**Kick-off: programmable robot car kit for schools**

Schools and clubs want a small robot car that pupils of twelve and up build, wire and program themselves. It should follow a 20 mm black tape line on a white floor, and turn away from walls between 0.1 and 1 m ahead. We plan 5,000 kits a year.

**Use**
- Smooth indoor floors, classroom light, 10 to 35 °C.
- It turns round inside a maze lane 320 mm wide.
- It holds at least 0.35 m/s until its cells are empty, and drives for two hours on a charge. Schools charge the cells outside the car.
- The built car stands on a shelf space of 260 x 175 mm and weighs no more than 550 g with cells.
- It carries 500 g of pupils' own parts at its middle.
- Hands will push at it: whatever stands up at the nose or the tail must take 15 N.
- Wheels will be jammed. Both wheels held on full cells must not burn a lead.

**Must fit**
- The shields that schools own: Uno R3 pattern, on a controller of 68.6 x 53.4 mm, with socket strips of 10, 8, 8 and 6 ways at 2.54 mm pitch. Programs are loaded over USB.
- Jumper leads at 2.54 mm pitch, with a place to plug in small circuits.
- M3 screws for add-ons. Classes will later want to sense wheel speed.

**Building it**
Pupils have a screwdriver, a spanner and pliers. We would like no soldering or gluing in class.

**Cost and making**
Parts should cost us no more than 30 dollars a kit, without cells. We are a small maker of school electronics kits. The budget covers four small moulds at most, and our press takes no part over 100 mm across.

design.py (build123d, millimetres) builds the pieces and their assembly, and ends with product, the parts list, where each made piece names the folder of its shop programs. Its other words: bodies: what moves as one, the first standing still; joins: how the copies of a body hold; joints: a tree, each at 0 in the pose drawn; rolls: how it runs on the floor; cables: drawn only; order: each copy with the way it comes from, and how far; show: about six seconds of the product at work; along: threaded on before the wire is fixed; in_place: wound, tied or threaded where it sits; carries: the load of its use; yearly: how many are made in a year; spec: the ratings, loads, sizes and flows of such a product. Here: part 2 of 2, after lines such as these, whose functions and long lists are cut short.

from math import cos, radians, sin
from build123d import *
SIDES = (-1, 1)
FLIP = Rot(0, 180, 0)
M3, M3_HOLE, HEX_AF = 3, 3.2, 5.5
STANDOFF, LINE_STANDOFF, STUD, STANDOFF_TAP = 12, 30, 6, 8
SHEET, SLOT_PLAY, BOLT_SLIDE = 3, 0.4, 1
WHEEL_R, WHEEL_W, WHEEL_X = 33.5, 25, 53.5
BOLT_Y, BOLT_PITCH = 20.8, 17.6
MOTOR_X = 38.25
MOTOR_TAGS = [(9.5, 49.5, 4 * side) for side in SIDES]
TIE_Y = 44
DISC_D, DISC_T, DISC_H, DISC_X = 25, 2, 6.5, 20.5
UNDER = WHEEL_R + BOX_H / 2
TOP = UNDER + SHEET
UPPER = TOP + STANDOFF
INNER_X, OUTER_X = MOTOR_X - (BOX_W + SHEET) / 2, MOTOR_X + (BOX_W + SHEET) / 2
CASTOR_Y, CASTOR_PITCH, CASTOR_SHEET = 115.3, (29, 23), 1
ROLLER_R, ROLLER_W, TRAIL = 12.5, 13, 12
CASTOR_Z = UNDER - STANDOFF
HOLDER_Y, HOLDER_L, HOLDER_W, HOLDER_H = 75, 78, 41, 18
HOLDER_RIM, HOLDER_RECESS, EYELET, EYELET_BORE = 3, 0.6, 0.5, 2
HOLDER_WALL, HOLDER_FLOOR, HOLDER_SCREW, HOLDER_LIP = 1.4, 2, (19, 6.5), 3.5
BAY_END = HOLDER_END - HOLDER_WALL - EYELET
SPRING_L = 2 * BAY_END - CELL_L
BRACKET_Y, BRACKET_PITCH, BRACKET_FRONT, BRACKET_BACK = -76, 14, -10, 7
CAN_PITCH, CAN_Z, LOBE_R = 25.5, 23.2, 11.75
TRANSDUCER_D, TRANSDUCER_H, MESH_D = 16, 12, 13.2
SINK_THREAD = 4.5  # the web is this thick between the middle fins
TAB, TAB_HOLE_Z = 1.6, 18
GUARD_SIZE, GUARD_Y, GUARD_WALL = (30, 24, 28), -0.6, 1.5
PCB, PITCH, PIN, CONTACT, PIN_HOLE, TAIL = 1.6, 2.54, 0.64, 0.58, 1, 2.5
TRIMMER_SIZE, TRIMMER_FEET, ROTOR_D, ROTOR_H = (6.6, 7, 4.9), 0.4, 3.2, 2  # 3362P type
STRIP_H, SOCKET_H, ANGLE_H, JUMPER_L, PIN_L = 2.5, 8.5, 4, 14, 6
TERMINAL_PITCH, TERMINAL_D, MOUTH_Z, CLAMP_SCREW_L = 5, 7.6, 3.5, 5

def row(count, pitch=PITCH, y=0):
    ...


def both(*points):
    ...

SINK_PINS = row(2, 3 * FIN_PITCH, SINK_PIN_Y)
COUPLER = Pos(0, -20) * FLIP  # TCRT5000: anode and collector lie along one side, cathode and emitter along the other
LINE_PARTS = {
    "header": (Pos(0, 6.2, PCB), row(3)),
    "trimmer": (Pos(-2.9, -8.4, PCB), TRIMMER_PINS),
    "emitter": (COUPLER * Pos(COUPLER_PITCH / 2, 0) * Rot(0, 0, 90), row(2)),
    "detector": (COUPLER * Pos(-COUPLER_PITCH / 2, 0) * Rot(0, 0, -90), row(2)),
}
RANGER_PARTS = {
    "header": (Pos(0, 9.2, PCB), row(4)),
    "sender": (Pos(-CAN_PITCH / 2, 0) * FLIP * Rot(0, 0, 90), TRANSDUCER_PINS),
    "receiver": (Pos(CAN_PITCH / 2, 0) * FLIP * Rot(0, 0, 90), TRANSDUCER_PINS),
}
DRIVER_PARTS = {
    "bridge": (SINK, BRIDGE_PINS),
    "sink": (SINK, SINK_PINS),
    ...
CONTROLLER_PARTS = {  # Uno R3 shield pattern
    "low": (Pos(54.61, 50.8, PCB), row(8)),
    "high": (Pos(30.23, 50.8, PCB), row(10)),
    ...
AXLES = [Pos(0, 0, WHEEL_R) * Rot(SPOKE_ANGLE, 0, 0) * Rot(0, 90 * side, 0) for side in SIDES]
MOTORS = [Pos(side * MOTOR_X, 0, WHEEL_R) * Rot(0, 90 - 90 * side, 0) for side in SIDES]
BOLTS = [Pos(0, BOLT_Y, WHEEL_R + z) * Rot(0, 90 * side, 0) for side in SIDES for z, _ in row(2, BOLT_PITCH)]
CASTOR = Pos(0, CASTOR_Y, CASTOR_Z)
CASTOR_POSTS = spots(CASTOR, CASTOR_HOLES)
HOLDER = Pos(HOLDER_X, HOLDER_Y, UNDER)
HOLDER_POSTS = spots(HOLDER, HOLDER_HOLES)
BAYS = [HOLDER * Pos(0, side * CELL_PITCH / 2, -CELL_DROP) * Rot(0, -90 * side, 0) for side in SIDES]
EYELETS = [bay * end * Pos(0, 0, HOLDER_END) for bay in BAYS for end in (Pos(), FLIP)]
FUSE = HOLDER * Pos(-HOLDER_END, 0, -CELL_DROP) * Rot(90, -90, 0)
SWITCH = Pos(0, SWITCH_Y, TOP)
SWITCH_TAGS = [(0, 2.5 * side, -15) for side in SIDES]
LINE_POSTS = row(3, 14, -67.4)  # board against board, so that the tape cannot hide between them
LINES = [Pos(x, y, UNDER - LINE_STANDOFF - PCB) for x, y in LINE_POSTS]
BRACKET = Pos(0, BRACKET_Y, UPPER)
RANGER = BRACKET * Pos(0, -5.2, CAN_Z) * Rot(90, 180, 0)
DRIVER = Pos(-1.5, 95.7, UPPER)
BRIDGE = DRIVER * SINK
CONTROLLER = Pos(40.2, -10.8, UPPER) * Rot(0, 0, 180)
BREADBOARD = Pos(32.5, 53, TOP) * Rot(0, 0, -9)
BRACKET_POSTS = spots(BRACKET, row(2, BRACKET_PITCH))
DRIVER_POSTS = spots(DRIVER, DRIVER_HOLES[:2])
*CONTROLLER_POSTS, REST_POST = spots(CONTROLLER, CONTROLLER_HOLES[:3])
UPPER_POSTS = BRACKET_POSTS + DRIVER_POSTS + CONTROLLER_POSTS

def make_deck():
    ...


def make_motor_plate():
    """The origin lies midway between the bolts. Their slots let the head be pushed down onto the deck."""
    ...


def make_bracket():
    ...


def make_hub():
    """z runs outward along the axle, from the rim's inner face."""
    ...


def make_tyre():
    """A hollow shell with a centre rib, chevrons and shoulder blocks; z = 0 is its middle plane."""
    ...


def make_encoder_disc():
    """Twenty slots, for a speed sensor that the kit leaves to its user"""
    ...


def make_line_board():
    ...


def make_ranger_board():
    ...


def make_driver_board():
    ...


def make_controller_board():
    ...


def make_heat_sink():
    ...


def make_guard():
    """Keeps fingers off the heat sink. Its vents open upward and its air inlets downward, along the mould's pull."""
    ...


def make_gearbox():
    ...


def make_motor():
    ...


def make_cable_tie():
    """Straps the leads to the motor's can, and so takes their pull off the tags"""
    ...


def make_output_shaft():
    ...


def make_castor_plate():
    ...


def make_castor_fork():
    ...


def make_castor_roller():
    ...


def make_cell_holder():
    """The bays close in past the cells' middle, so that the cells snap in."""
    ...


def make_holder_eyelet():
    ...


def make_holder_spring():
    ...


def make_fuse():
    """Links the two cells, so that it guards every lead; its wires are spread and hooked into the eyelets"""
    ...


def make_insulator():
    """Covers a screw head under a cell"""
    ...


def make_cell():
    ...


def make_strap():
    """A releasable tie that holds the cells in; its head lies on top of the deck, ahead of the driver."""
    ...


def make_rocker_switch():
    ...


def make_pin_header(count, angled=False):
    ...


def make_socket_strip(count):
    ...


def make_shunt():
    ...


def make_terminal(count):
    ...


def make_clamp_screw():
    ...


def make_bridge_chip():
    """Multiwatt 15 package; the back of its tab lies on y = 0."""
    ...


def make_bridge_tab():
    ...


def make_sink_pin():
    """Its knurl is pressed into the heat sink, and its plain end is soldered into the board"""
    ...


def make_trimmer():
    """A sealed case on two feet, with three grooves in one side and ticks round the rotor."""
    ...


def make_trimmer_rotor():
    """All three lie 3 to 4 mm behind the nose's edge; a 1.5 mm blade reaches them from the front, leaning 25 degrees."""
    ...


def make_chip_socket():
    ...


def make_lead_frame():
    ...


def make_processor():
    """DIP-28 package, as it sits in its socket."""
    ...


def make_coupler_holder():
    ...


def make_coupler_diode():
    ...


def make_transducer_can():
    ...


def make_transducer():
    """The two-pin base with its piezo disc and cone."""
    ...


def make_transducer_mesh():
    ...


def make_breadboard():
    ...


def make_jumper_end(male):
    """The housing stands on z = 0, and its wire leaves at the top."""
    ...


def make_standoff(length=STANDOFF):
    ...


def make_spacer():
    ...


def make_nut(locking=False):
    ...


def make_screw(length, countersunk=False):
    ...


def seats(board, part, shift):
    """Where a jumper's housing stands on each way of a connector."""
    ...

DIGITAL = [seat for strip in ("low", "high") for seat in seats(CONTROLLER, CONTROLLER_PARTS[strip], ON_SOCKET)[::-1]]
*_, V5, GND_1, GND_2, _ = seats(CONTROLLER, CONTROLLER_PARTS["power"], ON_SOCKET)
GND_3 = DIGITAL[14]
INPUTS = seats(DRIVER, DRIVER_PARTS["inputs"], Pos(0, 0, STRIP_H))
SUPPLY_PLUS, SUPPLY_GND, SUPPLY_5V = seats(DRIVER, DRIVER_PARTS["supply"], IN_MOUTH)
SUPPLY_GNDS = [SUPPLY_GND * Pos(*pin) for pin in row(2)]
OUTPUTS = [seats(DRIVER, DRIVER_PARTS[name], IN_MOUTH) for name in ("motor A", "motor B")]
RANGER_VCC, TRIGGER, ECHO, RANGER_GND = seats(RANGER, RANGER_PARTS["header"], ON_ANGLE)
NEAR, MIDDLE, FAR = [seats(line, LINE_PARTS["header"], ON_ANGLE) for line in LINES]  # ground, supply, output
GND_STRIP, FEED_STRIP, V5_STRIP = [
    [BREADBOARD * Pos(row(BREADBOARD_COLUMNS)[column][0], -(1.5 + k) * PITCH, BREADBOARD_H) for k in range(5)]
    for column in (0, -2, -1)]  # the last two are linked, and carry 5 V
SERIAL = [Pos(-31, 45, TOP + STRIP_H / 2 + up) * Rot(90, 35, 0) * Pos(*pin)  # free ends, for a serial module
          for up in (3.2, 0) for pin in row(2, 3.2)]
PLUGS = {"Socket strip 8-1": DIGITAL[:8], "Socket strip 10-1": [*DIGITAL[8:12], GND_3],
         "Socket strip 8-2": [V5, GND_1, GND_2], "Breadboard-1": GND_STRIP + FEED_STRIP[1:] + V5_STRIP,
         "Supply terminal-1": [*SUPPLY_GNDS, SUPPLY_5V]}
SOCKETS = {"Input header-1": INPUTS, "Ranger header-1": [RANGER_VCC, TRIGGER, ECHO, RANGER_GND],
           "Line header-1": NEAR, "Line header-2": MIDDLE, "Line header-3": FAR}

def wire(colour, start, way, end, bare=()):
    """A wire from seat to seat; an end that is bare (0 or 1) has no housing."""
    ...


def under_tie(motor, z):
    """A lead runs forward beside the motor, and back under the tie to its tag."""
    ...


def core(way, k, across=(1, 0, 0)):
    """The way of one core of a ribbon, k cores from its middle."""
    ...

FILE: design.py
def wiring():
    drive = [(4, 72, 98), (4, 58, 114), (6, 25, 126), (2, -12, 127), (-4, -42, 116), (-8, -57, 100)]
    ranger = [(2, -73, 126), (3, -62, 136), (6, -45, 136), (11, -22, 127)]
    rise = [(-20, -37, 26)]  # the near sensor's cores pass here one above another
    near = [(-33, -41, 38), (-33.7, -44.5, 46), (-31, -48, 57), (-31, -49, 75), (-30, -41, 105)]
    middle = [(2, -30, 30), (11, 12, 36), (13, 28, 37), (14.4, 32, 46), (10, 30, 65), (8, 22, 91), (7, 5, 107)]
    far = [(20, -38, 22), (40, -40, 37), (41.7, -44.5, 46), (44, -42, 53), (51, -35, 62), (54, -35, 77),
           (29, -42, 94), (23, -14, 101)]  # between the USB socket and the jack
    serial = [(-12, 20, 59), (2, 12, 76), (4, -5, 97)]
    to_uart = [(4, -25, 121), (7, -45, 131), (7, -58, 127), (-4, -63, 111), (-19, -63, 96)]
    fore, flat, lift = (0, 1, 0), (0, -0.6, -0.8), (0, 0, 3)
    motor_leads = [[(-38, 89, 71), (-57, 92, 85), (-44, 110, 72), (-24, 122, 55), (-14, 116, 51), (-25, 95, 53),
                    (-36, 68, 59), (-39, 63, 48), (-39.4, 63, 42), (-51, 56, 36)],
                   [(25, 93, 64), (31, 97, 68), (37, 88, 60), (41, 78, 48),
                    (42, 76, 41), (51, 56, 36)]]
    tags = [[motor * Pos(*tag) * Rot(90, 0, 0) for tag in MOTOR_TAGS] for motor in MOTORS]
    switch = [SWITCH * Pos(*tag) * FLIP for tag in SWITCH_TAGS]
    plus, _, _, minus = [eyelet * Pos(0, -2, EYELET) for eyelet in EYELETS]
    return [
        # Cells, switch and motors
        wire("red", plus, [(44, 59, 36), (39, 53, 41), (22, 51, 39), (5, 37, 28)], switch[1], (0, 1)),
        wire("red", switch[0], [(-6, 31, 28), (-22, 51, 39), (-38, 53, 41), (-45, 64, 42), (-44, 76, 42.5),
                                (-43, 78, 47), (-46, 77, 59), (-41, 74, 72), (-30, 70, 78), (-19, 66, 73)],
             SUPPLY_PLUS, (0, 1)),
        wire("black", minus, [(43, 96, 38), (30, 98, 41), (-30, 98, 41), (-40, 97, 43), (-41, 81, 43),
                              (-41, 78, 48), (-37, 70, 53), (-27, 60, 54), (-16, 54, 59)], SUPPLY_GNDS[0], (0,)),
        *[wire(colour, OUTPUTS[m][k], core(motor_leads[m], 0.5 - k, (0, 1, 0.6)) + under_tie(MOTORS[m], MOTOR_TAGS[k][2]),
               tags[m][k], (0, 1)) for m in (0, 1) for k, colour in enumerate(("red", "black"))],
        # The driver's 5 V goes by the breadboard to the sensors and to the controller's 5 V pin
        wire("red", SUPPLY_5V, [(0, 50, 66), (5, 32, 75), (16, 18, 90), (31, 13, 103), (44, 29, 92)], FEED_STRIP[2]),
        wire("red", FEED_STRIP[1], [(47, 44, 80), (50.5, 44, 86), (54, 44, 80)], V5_STRIP[1]),
        wire("blue", SUPPLY_GNDS[1], [(-8, 48, 59), (-16, 20, 51), (-4, 14, 58), (6, 5, 82), (16, -5, 102),
                                      (17, -12, 105), (6, -14, 94)], GND_2),
        wire("black", GND_1, [(6, -8, 100), (12, 15, 94), (11, 34, 80)], GND_STRIP[4]),
        wire("orange", V5, [(10, -12, 96), (24, -4, 99), (42, 26, 86)], FEED_STRIP[4]),
        # Bridge inputs
        *[wire(colour, INPUTS[k], core(drive, k - 1.5), DIGITAL[4 + k])
          for k, colour in enumerate(("yellow", "green", "blue", "purple"))],
        # Ranger
        wire("green", RANGER_GND, core(ranger, -1.5) + [(10, 15, 112), (10, 42, 94)], GND_STRIP[0]),
        wire("yellow", ECHO, core(ranger, -0.5) + [(9, -24, 114), (1, -54, 95)], DIGITAL[9]),
        wire("orange", TRIGGER, core(ranger, 0.5) + [(11, -24, 114), (3, -54, 95)], DIGITAL[10]),
        wire("red", RANGER_VCC, core(ranger, 1.5) + [(25, 10, 113), (50, 40, 85)], V5_STRIP[0]),
        # Line sensors
        wire("brown", NEAR[0], core(rise, 1, lift) + core(near, 1, fore) + [(-9, -20, 108), (13, 20, 90)], GND_STRIP[3]),
        wire("red", NEAR[1], rise + near + [(-7, -21, 109), (34, 20, 91)], V5_STRIP[3]),
        wire("orange", NEAR[2], core(rise, -1, lift) + core(near, -1, fore) + [(-30, -43, 122), (-28, -50, 132), (-25, -58, 123),
                                                        (-19, -62, 96)], DIGITAL[2]),
        wire("blue", MIDDLE[0], core(middle, -1) + [(5, -15, 114), (3, -38, 114), (7, -55, 99)], GND_3),
        wire("yellow", MIDDLE[1], core(middle[:-1], 1) + [(10, 10, 107), (12, 7, 122), (30, 24, 102)], FEED_STRIP[3]),
        wire("green", MIDDLE[2], middle + [(6, -15, 113), (1, -38, 112), (-2, -58, 99)], DIGITAL[8]),
        wire("brown", FAR[0], core(far, 1, fore) + [(20, 25, 87)], GND_STRIP[2]),
        wire("red", FAR[1], far + [(38, 22, 91)], V5_STRIP[2]),
        wire("orange", FAR[2], core(far[:-1], -1, fore) + [(26, -18, 103), (35, -35, 123), (32, -26, 136),
                                                           (18, -20, 130), (4, -35, 116), (4, -56, 97)], DIGITAL[11]),
        # Spare serial lead
        wire("white", SERIAL[0], core(serial, -0.5, flat) + to_uart, DIGITAL[0]),
        wire("grey", SERIAL[1], core(serial, -1.5, flat) + [(22, -5, 105), (33, -5, 121), (32, 10, 128), (20, 35, 128),
                                                            (7, 50, 116), (6, 54, 100)], GND_STRIP[1]),
        wire("brown", SERIAL[2], core(serial, 1.5, flat) + core(to_uart, 1.5, (0.8, 0, -0.6)), DIGITAL[1]),
        wire("black", SERIAL[3], core(serial, 0.5, flat) + [(22, -5, 103), (44, 24, 92)], V5_STRIP[4]),
    ]


# ---------------------------------------------------------------- assembly

def on(board, parts, *names):
    return [board * parts[name][0] for name in names]


if __name__ == "__main__":
    plate, hub, tyre, disc = make_motor_plate(), make_hub(), make_tyre(), make_encoder_disc()
    gearbox, motor, shaft = make_gearbox(), make_motor(), make_output_shaft()
    standoff, line_post = make_standoff(), make_standoff(LINE_STANDOFF)
    spacer, nut, lock_nut = make_spacer(), make_nut(), make_nut(True)
    screw, holder_screw = {length: make_screw(length) for length in (6, 8, 10, 30)}, make_screw(8, True)
    tie, insulator = make_cable_tie(), make_insulator()
    eyelet, spring, cell = make_holder_eyelet(), make_holder_spring(), make_cell()
    line_board, line_header, coupler = make_line_board(), make_pin_header(3, True), make_coupler_holder()
    diode, trimmer, rotor = make_coupler_diode(), make_trimmer(), make_trimmer_rotor()
    clamp_screw, sink_pin = make_clamp_screw(), make_sink_pin()
    transducer, can, mesh = make_transducer(), make_transducer_can(), make_transducer_mesh()
    terminal, enable, shunt = make_terminal(2), make_pin_header(2), make_shunt()
    plug, socket, strip = make_jumper_end(True), make_jumper_end(False), make_socket_strip(8)
    cans = on(RANGER, RANGER_PARTS, "sender", "receiver")
    trimmers = [line * LINE_PARTS["trimmer"][0] for line in LINES]
    enables = on(DRIVER, DRIVER_PARTS, "enable A", "enable B")
    clamps = [seat for name in ("motor A", "motor B", "supply")
              for seat in seats(DRIVER, DRIVER_PARTS[name], Pos(0, 0, MOUTH_Z + PIN / 2))]
    processor = CONTROLLER * CONTROLLER_PARTS["processor"][0]
    plates = [Pos(x - SHEET / 2, y, WHEEL_R) * Rot(90, 90, 0) for x, y in both((INNER_X, BOLT_Y), (OUTER_X, BOLT_Y))]
    assembly = Compound(children=[
        Pos(0, 0, UNDER) * make_deck(),  # Deck-1
        *[place * plate for place in plates],  # Motor plate
        *[place * gearbox for place in MOTORS],  # Gearbox
        *[place * motor for place in MOTORS],  # Motor
        *[axle * Pos(0, 0, MOTOR_X) * shaft for axle in AXLES],  # Output shaft
        *[axle * Pos(0, 0, DISC_X) * disc for axle in AXLES],  # Encoder disc
        *[axle * Pos(0, 0, WHEEL_X) * hub for axle in AXLES],  # Hub
        *[axle * Pos(0, 0, WHEEL_X + WHEEL_W / 2) * tyre for axle in AXLES],  # Tyre
        *[place * Pos(0, 0, OUTER_X + SHEET / 2) * screw[30] for place in BOLTS],  # Motor bolt
        *[place * Pos(0, 0, INNER_X - SHEET / 2) * FLIP * lock_nut for place in BOLTS],  # Lock nut
        *[place * Pos(0, TIE_Y) * tie for place in MOTORS],  # Cable tie
        CASTOR * make_castor_plate(),  # Castor plate-1
        CASTOR * make_castor_fork(),  # Castor fork-1
        Pos(0, CASTOR_Y + TRAIL, ROLLER_R) * Rot(0, 90, 0) * make_castor_roller(),  # Castor roller-1
        *[Pos(x, y, CASTOR_Z) * spacer for x, y in CASTOR_POSTS],  # Spacer
        *[Pos(x, y, TOP) * screw[8] for x, y in CASTOR_POSTS],  # Deck screw
        *[Pos(x, y, CASTOR_Z - CASTOR_SHEET) * FLIP * screw[6] for x, y in CASTOR_POSTS],  # Screw
        HOLDER * make_cell_holder(),  # Cell holder-1
        *[place * eyelet for place in EYELETS],  # Holder eyelet
        *[bay * Pos(0, 0, -BAY_END) * spring for bay in BAYS],  # Holder spring
        FUSE * make_fuse(),  # Fuse-1
        *[bay * Pos(0, 0, SPRING_L - BAY_END) * cell for bay in BAYS],  # Cell
        Pos(0, HOLDER_Y, UNDER) * make_strap(),  # Long cable tie-1
        *[Pos(x, y, UNDER - HOLDER_FLOOR) * FLIP * holder_screw for x, y in HOLDER_POSTS],  # Holder screw
        *[Pos(x, y, UNDER - HOLDER_FLOOR) * FLIP * insulator for x, y in HOLDER_POSTS],  # Insulator
        *[Pos(x, y, TOP) * nut for x, y in HOLDER_POSTS],  # Nut
        SWITCH * make_rocker_switch(),  # Rocker switch-1
        *[Pos(x, y, UNDER - LINE_STANDOFF) * line_post for x, y in LINE_POSTS],  # Line post
        *[Pos(x, y, TOP) * standoff for x, y in UPPER_POSTS],  # Standoff
        Pos(*REST_POST, UPPER) * FLIP * standoff,  # Standoff-7
        *[line * FLIP * screw[8] for line in LINES],  # Sensor screw
        *[Pos(x, y, UNDER) * FLIP * screw[10] for x, y in UPPER_POSTS],  # Nylon screw
        *[Pos(x, y, TOP) * nut for x, y in LINE_POSTS],  # Nylon nut
        *[Pos(x, y, UPPER + SHEET) * nut for x, y in BRACKET_POSTS],  # Nylon nut
        *[Pos(x, y, UPPER + PCB + GUARD_WALL) * Rot(0, 0, 30) * nut for x, y in DRIVER_POSTS],  # Nylon nut
        *[Pos(x, y, UPPER + PCB) * Rot(0, 0, 30) * nut for x, y in CONTROLLER_POSTS],  # Nylon nut
        Pos(*REST_POST, UNDER) * FLIP * nut,  # Nylon nut-10
        *[line * line_board for line in LINES],  # Line board
        *[line * LINE_PARTS["header"][0] * line_header for line in LINES],  # Line header
        *[place * trimmer for place in trimmers],  # Trimmer
        *[place * Pos(0, 0, TRIMMER_SIZE[2]) * rotor for place in trimmers],  # Trimmer rotor
        *[line * COUPLER * coupler for line in LINES],  # Coupler holder
        *[place * diode for line in LINES for place in on(line, LINE_PARTS, "emitter", "detector")],  # Coupler diode

        BRACKET * make_bracket(),  # Bracket-1
        RANGER * make_ranger_board(),  # Ranger board-1
        RANGER * RANGER_PARTS["header"][0] * make_pin_header(4, True),  # Ranger header-1
        *[place * transducer for place in cans],  # Transducer
        *[place * can for place in cans],  # Transducer can
        *[place * Pos(0, 0, TRANSDUCER_H - 0.8) * Rot(0, 0, 45) * mesh for place in cans],  # Transducer mesh
        DRIVER * make_driver_board(),  # Driver board-1
        BRIDGE * make_bridge_chip(),  # Bridge chip-1
        BRIDGE * make_bridge_tab(),  # Bridge tab-1
        BRIDGE * make_heat_sink(),  # Heat sink-1
        BRIDGE * make_guard(),  # Guard-1
        *[BRIDGE * Pos(*at) * sink_pin for at in SINK_PINS],  # Sink pin
        BRIDGE * Pos(0, -TAB, TAB_HOLE_Z) * Rot(90, 0, 0) * screw[6],  # Screw-5
        DRIVER * DRIVER_PARTS["supply"][0] * make_terminal(3),  # Supply terminal-1
        *[place * terminal for place in on(DRIVER, DRIVER_PARTS, "motor A", "motor B")],  # Output terminal
        *[place * clamp_screw for place in clamps],  # Clamp screw
        DRIVER * DRIVER_PARTS["inputs"][0] * make_pin_header(4),  # Input header-1
        *[place * enable for place in enables],  # Enable header
        *[place * Pos(0, 0, STRIP_H) * shunt for place in enables],  # Shunt
        CONTROLLER * make_controller_board(),  # Controller board-1
        *[place * strip for place in on(CONTROLLER, CONTROLLER_PARTS, "low", "power")],  # Socket strip 8
        CONTROLLER * CONTROLLER_PARTS["high"][0] * make_socket_strip(10),  # Socket strip 10-1
        CONTROLLER * CONTROLLER_PARTS["analog"][0] * make_socket_strip(6),  # Socket strip 6-1
        processor * make_chip_socket(),  # Chip socket-1
        processor * make_processor(),  # Processor-1
        processor * make_lead_frame(),  # Lead frame-1
        BREADBOARD * make_breadboard(),  # Breadboard-1
        *[seat * plug for group in PLUGS.values() for seat in group],  # Jumper plug
        *[seat * socket for group in (*SOCKETS.values(), SERIAL) for seat in group],  # Jumper socket
    ])


# ---------------------------------------------------------------- product

def made(folder, material, finish, **more):
    return {"folder": folder, "material": material, "finish": finish, **more}


def bought(name, grams, finish="black plastic", material="PA6", **more):
    return {"bought": name, "grams": grams, "finish": finish, "material": material, **more}


def thread(male, start, end):
    return {"male": male, "d": M3, "pitch": 0.5, "from": start, "to": end}


def terminal_threads(count):
    return [thread(False, [x, 0, MOUTH_Z + CLAMP_SCREW_L], [x, 0, MOUTH_Z]) for x, _ in row(count, TERMINAL_PITCH)]


def copies(piece, first, last):
    return [f"{piece}-{k}" for k in range(first, last + 1)]


def pair(piece, k):
    return copies(piece, 2 * k - 1, 2 * k)


def put(names, way=None, travel=30):
    step = {"put": [names] if isinstance(names, str) else names}
    return {**step, "from": list(way), "travel": travel} if way else step


def group(name, *steps):
    return {"group": name, "steps": list(steps)}


def plugged(piece, table):
    """Each jumper end: its copy, what it is plugged to, and the way it comes from."""
    ends = [(host, seat) for host, group in table.items() for seat in group]
    return [(f"{piece}-{k}", host, Plane(seat).z_dir) for k, (host, seat) in enumerate(ends, 1)]


ABOVE, BELOW, AHEAD, BEHIND = (0, 0, 1), (0, 0, -1), (0, -1, 0), (0, 1, 0)
MASKED, YELLOW, BLUE = "#d6a878 plastic", "#f6dc1e plastic", "#1f6fd0 plastic"
GEARMOTOR = "TT gear motor 48:1, 3-6 V, 200 rpm, double shaft"
SWIVEL = "swivel castor 25 mm"
CELL_HOLDER = "battery holder 2 x 18650, for protected cells, with spring contacts"
ULTRASONIC = "ultrasonic transducer 16 mm, 40 kHz"
REFLEX = "TCRT5000 infrared reflex coupler"
TERMINAL = "screw terminal block, 5.0 pitch, 10 A"
H_BRIDGE = "L298N dual H-bridge, Multiwatt 15"
PROCESSOR = "ATmega328P-PU, DIP-28, sold with the Uno bootloader and set for a 16 MHz crystal"
TRIMMER = "trimmer 3362P, 10k"
WHEELS = {1: "near wheel", 2: "far wheel"}
JUMPER_ENDS = plugged("Jumper plug", PLUGS) + plugged("Jumper socket", SOCKETS)
FREE_ENDS = copies("Jumper socket", 18, 21)
TERMINALS = ["Supply terminal-1", *copies("Output terminal", 1, 2)]
HEADERS = ["Input header-1", *copies("Enable header", 1, 2)]
ON_CONTROLLER = [*copies("Socket strip 8", 1, 2), "Socket strip 6-1", "Socket strip 10-1", "Chip socket-1"]

product = {
    "name": "Two-wheel robot car kit",
    "yearly": 5000,
    "pieces": {
        # The acrylic is clear, and the brown is its masking paper
        "Deck": made("deck", "acrylic", MASKED),
        "Motor plate": made("motor_plate", "acrylic", MASKED),
        "Bracket": made("bracket", "acrylic", MASKED),
        "Hub": made("hub", "ABS", YELLOW),
        "Tyre": made("tyre", "TPE", "black rubber"),
        "Encoder disc": made("encoder_disc", "ABS", "black plastic"),
        "Heat sink": made("heat_sink", "aluminium 6063-T6", "black anodised",
                          threads=[thread(False, [0, 0, TAB_HOLE_Z], [0, SINK_THREAD, TAB_HOLE_Z])]),
        "Guard": made("guard", "PC", "black plastic"),
        "Line board": made("line_board", "FR4", "#145a8c plastic"),
        "Ranger board": made("ranger_board", "FR4", "#145a8c plastic"),
        "Controller board": made("controller_board", "FR4", "#145a8c plastic"),

        "Driver board": made("driver_board", "FR4", "#b82838 plastic"),
        "Gearbox": bought(GEARMOTOR, 11, YELLOW, "ABS"),
        "Motor": bought(GEARMOTOR, 17, "zinc steel", "steel"),
        "Output shaft": bought(GEARMOTOR, 1, "white plastic", "acetal (POM)"),
        "Castor plate": bought(SWIVEL, 14, "zinc steel", "steel"),
        "Castor fork": bought(SWIVEL, 13, "zinc steel", "steel"),
        "Castor roller": bought(SWIVEL, 6, "white plastic"),
        "Cell holder": bought(CELL_HOLDER, 14, material="PP"),
        "Holder eyelet": bought(CELL_HOLDER, 0.2, "brass", "brass"),
        "Holder spring": bought(CELL_HOLDER, 0.2, "nickel", "spring steel"),
        "Cell": bought("18650 lithium cell 3.7 V 2600 mAh with protection circuit and PTC thermistor", 47, BLUE, "steel"),
        "Fuse": bought("resettable PTC fuse, radial, 30 V, holds 1.1 A, trips at 2.2 A", 0.4, "#d8a830 plastic", "epoxy resin"),
        "Long cable tie": bought("releasable nylon cable tie 200 x 4.8", 1.2),
        "Rocker switch": bought("snap-in rocker switch 15 x 10.5, 3 A", 2),
        "Coupler holder": bought(REFLEX, 0.15, material="PC"),
        "Coupler diode": bought(REFLEX, 0.1, "#c4c8d4 plastic", "epoxy resin"),
        "Trimmer": bought(TRIMMER, 0.4, "#2c8ce8 plastic"),
        "Trimmer rotor": bought(TRIMMER, 0.05, "nickel", "brass"),
        "Transducer": bought(ULTRASONIC, 1),
        "Transducer can": bought(ULTRASONIC, 1, "aluminium", "aluminium"),
        "Transducer mesh": bought(ULTRASONIC, 0.1, "blackened steel", "steel"),
        "Bridge chip": bought(H_BRIDGE, 2, material="epoxy resin"),
        "Bridge tab": bought(H_BRIDGE, 4, "tin", "copper"),
        "Sink pin": bought("knurled solder pin 1.5 x 9, tinned", 0.15, "tin", "brass"),
        "Processor": bought(PROCESSOR, 1.6, material="epoxy resin"),
        "Lead frame": bought(PROCESSOR, 0.5, "tin", "copper"),
        "Chip socket": bought("IC socket DIP-28", 1.5),
        "Supply terminal": bought(TERMINAL, 2, BLUE, threads=terminal_threads(3)),
        "Output terminal": bought(TERMINAL, 1.5, BLUE, threads=terminal_threads(2)),
        "Clamp screw": bought(TERMINAL, 0.25, "zinc steel", "steel", threads=[thread(True, [0, 0, CLAMP_SCREW_L], [0, 0, 0])]),
        "Input header": bought("pin header 1 x 4, 2.54", 0.3),
        "Enable header": bought("pin header 1 x 2, 2.54", 0.2),
        "Line header": bought("right-angle pin header 1 x 3, 2.54", 0.3),
        "Ranger header": bought("right-angle pin header 1 x 4, 2.54", 0.3),
        "Shunt": bought("header shunt 2.54", 0.1),
        **{f"Socket strip {n}": bought(f"socket header 1 x {n}, 2.54", n / 10) for n in (6, 8, 10)},
        "Breadboard": bought("self-adhesive breadboard, 170 points", 13, "#2c2c60 plastic", "ABS"),
        "Jumper plug": bought("jumper wire connector, male, 2.54", 0.2),
        "Jumper socket": bought("jumper wire connector, female, 2.54", 0.2),
        "Standoff": bought("nylon hex standoff M3 x 12 + 6, male-female", 0.4,
                           threads=[thread(False, [0, 0, 0], [0, 0, STANDOFF_TAP]),
                                    thread(True, [0, 0, STANDOFF], [0, 0, STANDOFF + STUD])]),
        "Line post": bought("nylon hex standoff M3 x 30 + 6, male-female", 0.9,
                            threads=[thread(False, [0, 0, 0], [0, 0, STANDOFF_TAP]),
                                     thread(True, [0, 0, LINE_STANDOFF], [0, 0, LINE_STANDOFF + STUD])]),
        "Spacer": bought("brass hex spacer M3 x 12, female", 1.5, "brass", "brass",
                         threads=[thread(False, [0, 0, 0], [0, 0, STANDOFF])]),
        "Sensor screw": bought("ISO7045 M3x8", 0.1),
        "Nylon screw": bought("ISO7045 M3x10", 0.1),
        "Nylon nut": bought("ISO4032 M3", 0.1),
        "Cable tie": bought("nylon cable tie 100 x 2.5", 0.3, "white plastic"),
        "Insulator": bought("self-adhesive fishpaper disc 6.8 x 0.3", 0.02, "dark green plastic", "card"),
        "Motor bolt": {"bought": "ISO7045 M3x30"},
        "Lock nut": {"bought": "ISO10511 M3"},
        "Nut": {"bought": "ISO4032 M3"},
        "Screw": {"bought": "ISO7045 M3x6"},
        "Deck screw": {"bought": "ISO7045 M3x8"},
        "Holder screw": {"bought": "ISO10642 M3x8", "finish": "zinc steel"},
    },
    "bodies": {
        "frame": ["Deck-1"],
        **{name: [f"{piece}-{k}" for piece in ("Output shaft", "Encoder disc", "Hub", "Tyre")] for k, name in WHEELS.items()},
        "fork": ["Castor fork-1"],
        "roller": ["Castor roller-1"],
    },
    "joins": [
        *[[f"{piece}-{k}", f"Output shaft-{k}", "press"] for k in WHEELS for piece in ("Hub", "Encoder disc")],
        *[[f"Tyre-{k}", f"Hub-{k}", "press"] for k in WHEELS],  # stretched over the flange onto the rim
        *[[f"Cable tie-{k}", f"Motor-{k}", "tie"] for k in WHEELS],  # drawn tight by its ratchet
        *[[f"Insulator-{k}", f"Holder screw-{k}", "glue"] for k in (1, 2)],
        ["Rocker switch-1", "Deck-1", "snap"],
        *[[name, "Cell holder-1", "snap"] for name in copies("Cell", 1, 2)],
        ["Long cable tie-1", "Cell holder-1", "tie"],  # its catch lets it be opened again
        *[[f"Holder spring-{k}", f"Holder eyelet-{2 * k}", "crimp"] for k in (1, 2)],
        *[["Fuse-1", name, "solder"] for name in copies("Holder eyelet", 2, 3)],
        ["Breadboard-1", "Deck-1", "glue"],
        *[[name, "Bracket-1", "glue"] for name in copies("Transducer can", 1, 2)],
        *[[name, "Ranger board-1", "solder"] for name in ["Ranger header-1", *copies("Transducer", 1, 2)]],
        *[[name, f"Line board-{k}", "solder"] for k in (1, 2, 3)
          for name in [f"Line header-{k}", f"Trimmer-{k}", *pair("Coupler diode", k)]],
        *[[name, "Heat sink-1", "press"] for name in pair("Sink pin", 1)],
        *[[name, "Driver board-1", "solder"] for name in ["Bridge chip-1", *pair("Sink pin", 1), *TERMINALS, *HEADERS]],
        *[[name, "Controller board-1", "solder"] for name in ON_CONTROLLER],
        # Spring contacts grip these pins and let them be pulled again; terminals hold theirs by screws
        ["Lead frame-1", "Chip socket-1", "press"],
        *[[f"Shunt-{k}", f"Enable header-{k}", "press"] for k in (1, 2)],
        *[[name, host, "press"] for name, host, _ in JUMPER_ENDS if "terminal" not in host],
    ],
    "joints": [
        *[{"name": name, "type": "hinge", "on": "frame", "moves": name, "at": [side * MOTOR_X, 0, WHEEL_R], "axis": [1, 0, 0]}
          for side, name in zip(SIDES, WHEELS.values())],
        {"name": "swivel", "type": "hinge", "on": "frame", "moves": "fork", "at": [0, CASTOR_Y, CASTOR_Z - 4], "axis": [0, 0, 1]},
        {"name": "roller", "type": "hinge", "on": "fork", "moves": "roller", "at": [0, CASTOR_Y + TRAIL, ROLLER_R], "axis": [1, 0, 0]},
    ],
    "rolls": {"along": AHEAD, "wheels": [["near wheel", "Tyre-1"], ["far wheel", "Tyre-2"], ["roller", "Castor roller-1"]]},
    "cables": wiring(),
    "order": [
        put("Deck-1"),
        put("Rocker switch-1", ABOVE),  # motors and holder come with their leads; the switch's are soldered on once it is in
        put(copies("Motor plate", 1, 2), ABOVE, 35),
        *[step for k, side in zip(WHEELS, SIDES) for step in (
            group(f"drive {k}", put([f"Gearbox-{k}", f"Motor-{k}", f"Output shaft-{k}"]),
                  put(f"Encoder disc-{k}", (-side, 0, 0)), {"put": [f"Cable tie-{k}"], "in_place": "tied"}),
            put(f"@drive {k}", BELOW),
            put(f"Motor plate-{k + 2}", (side, 0, 0)),
            # The upper bolt is tightened first, while a spanner reaches its nut from below
            *[step for n in (2 * k, 2 * k - 1) for step in (
                put(f"Lock nut-{n}", BELOW), put(f"Motor bolt-{n}", (side, 0, 0), 35))])],
        put(copies("Spacer", 1, 4), BELOW),
        put(copies("Deck screw", 1, 4), ABOVE),
        put(copies("Line post", 1, 3), BELOW),
        put(copies("Nylon nut", 1, 3), ABOVE),
        put(copies("Standoff", 1, 7), ABOVE),
        put([*copies("Nylon screw", 1, 6), "Nylon nut-10"], BELOW),
        put(["Castor plate-1", "Castor fork-1", "Castor roller-1"], BELOW),
        put(copies("Screw", 1, 4), BELOW),
        group("holder", put(["Cell holder-1", *copies("Holder eyelet", 1, 4), *copies("Holder spring", 1, 2)]),
              put("Fuse-1", (-1, 0, 0))),
        put("@holder", BELOW),
        put(copies("Holder screw", 1, 2), BELOW),
        put(copies("Nut", 1, 2), ABOVE),
        put(copies("Insulator", 1, 2), BELOW),
        *[step for k in (1, 2, 3) for step in (
            group(f"line sensor {k}", put(f"Line board-{k}"), put(f"Line header-{k}", ABOVE),
                  put([f"Trimmer-{k}", f"Trimmer rotor-{k}"], ABOVE),
                  put([f"Coupler holder-{k}", *pair("Coupler diode", k)], BELOW)),
            put(f"@line sensor {k}", BELOW))],
        put(copies("Sensor screw", 1, 3), BELOW),
        group("cooled bridge", put("Heat sink-1"), put(pair("Sink pin", 1), BELOW),
              put(["Bridge chip-1", "Bridge tab-1"], AHEAD), put("Screw-5", AHEAD)),
        group("driver", put("Driver board-1"), put("@cooled bridge", ABOVE),
              put(TERMINALS + copies("Clamp screw", 1, 7), ABOVE), *[put(name, ABOVE) for name in HEADERS],
              put(copies("Shunt", 1, 2), ABOVE)),
        put("@driver", ABOVE),
        put("Guard-1", ABOVE),
        group("controller", put("Controller board-1"), put(ON_CONTROLLER, ABOVE), put(["Processor-1", "Lead frame-1"], ABOVE)),
        put("@controller", ABOVE),
        put(copies("Nylon nut", 6, 9), ABOVE),
        put("Breadboard-1", ABOVE),
        put("Bracket-1", ABOVE),
        put(copies("Nylon nut", 4, 5), ABOVE),
        group("ranger", put("Ranger board-1"), put("Ranger header-1", BEHIND),
              *[put([f"Transducer-{k}", f"Transducer can-{k}", f"Transducer mesh-{k}"], AHEAD) for k in (1, 2)]),
        put("@ranger", BEHIND, 14),
        *[step for k, side in zip(WHEELS, SIDES) for step in (
            group(f"wheel {k}", put(f"Hub-{k}"), put(f"Tyre-{k}", (-side, 0, 0))),
            put(f"@wheel {k}", (side, 0, 0)))],
        *[put(name, way, 8) for name, _, way in JUMPER_ENDS],
        *[put(name, ABOVE) for name in reversed(FREE_ENDS)],  # these hang on their wires only
        put(copies("Cell", 1, 2), BELOW),
        {"put": ["Long cable tie-1"], "in_place": "tied"},
    ],
    "show": [
        {"light": True, "seconds": 0.5},
        {"move": {"roll": 350}, "seconds": 3},
        {"move": {"roll": 200}, "seconds": 1.5},
        {"move": {"roll": 170, "swivel": 180}, "seconds": 1},
    ],
    "carries": [{"on": ["Deck-1"], "newtons": 10}],
    "spec": {"volts": 7.4, "watts": 6, "run_hours": 3, "grams": 470, "size": [157, 233, 107],
             "loads": [*[{"joint": name, "newton_metres": 0.08} for name in WHEELS.values()],
                       {"on": "Bracket-1", "newtons": 20, "way": BEHIND, "at": [0, BRACKET_Y + BRACKET_FRONT, UPPER + CAN_Z]}]},
}
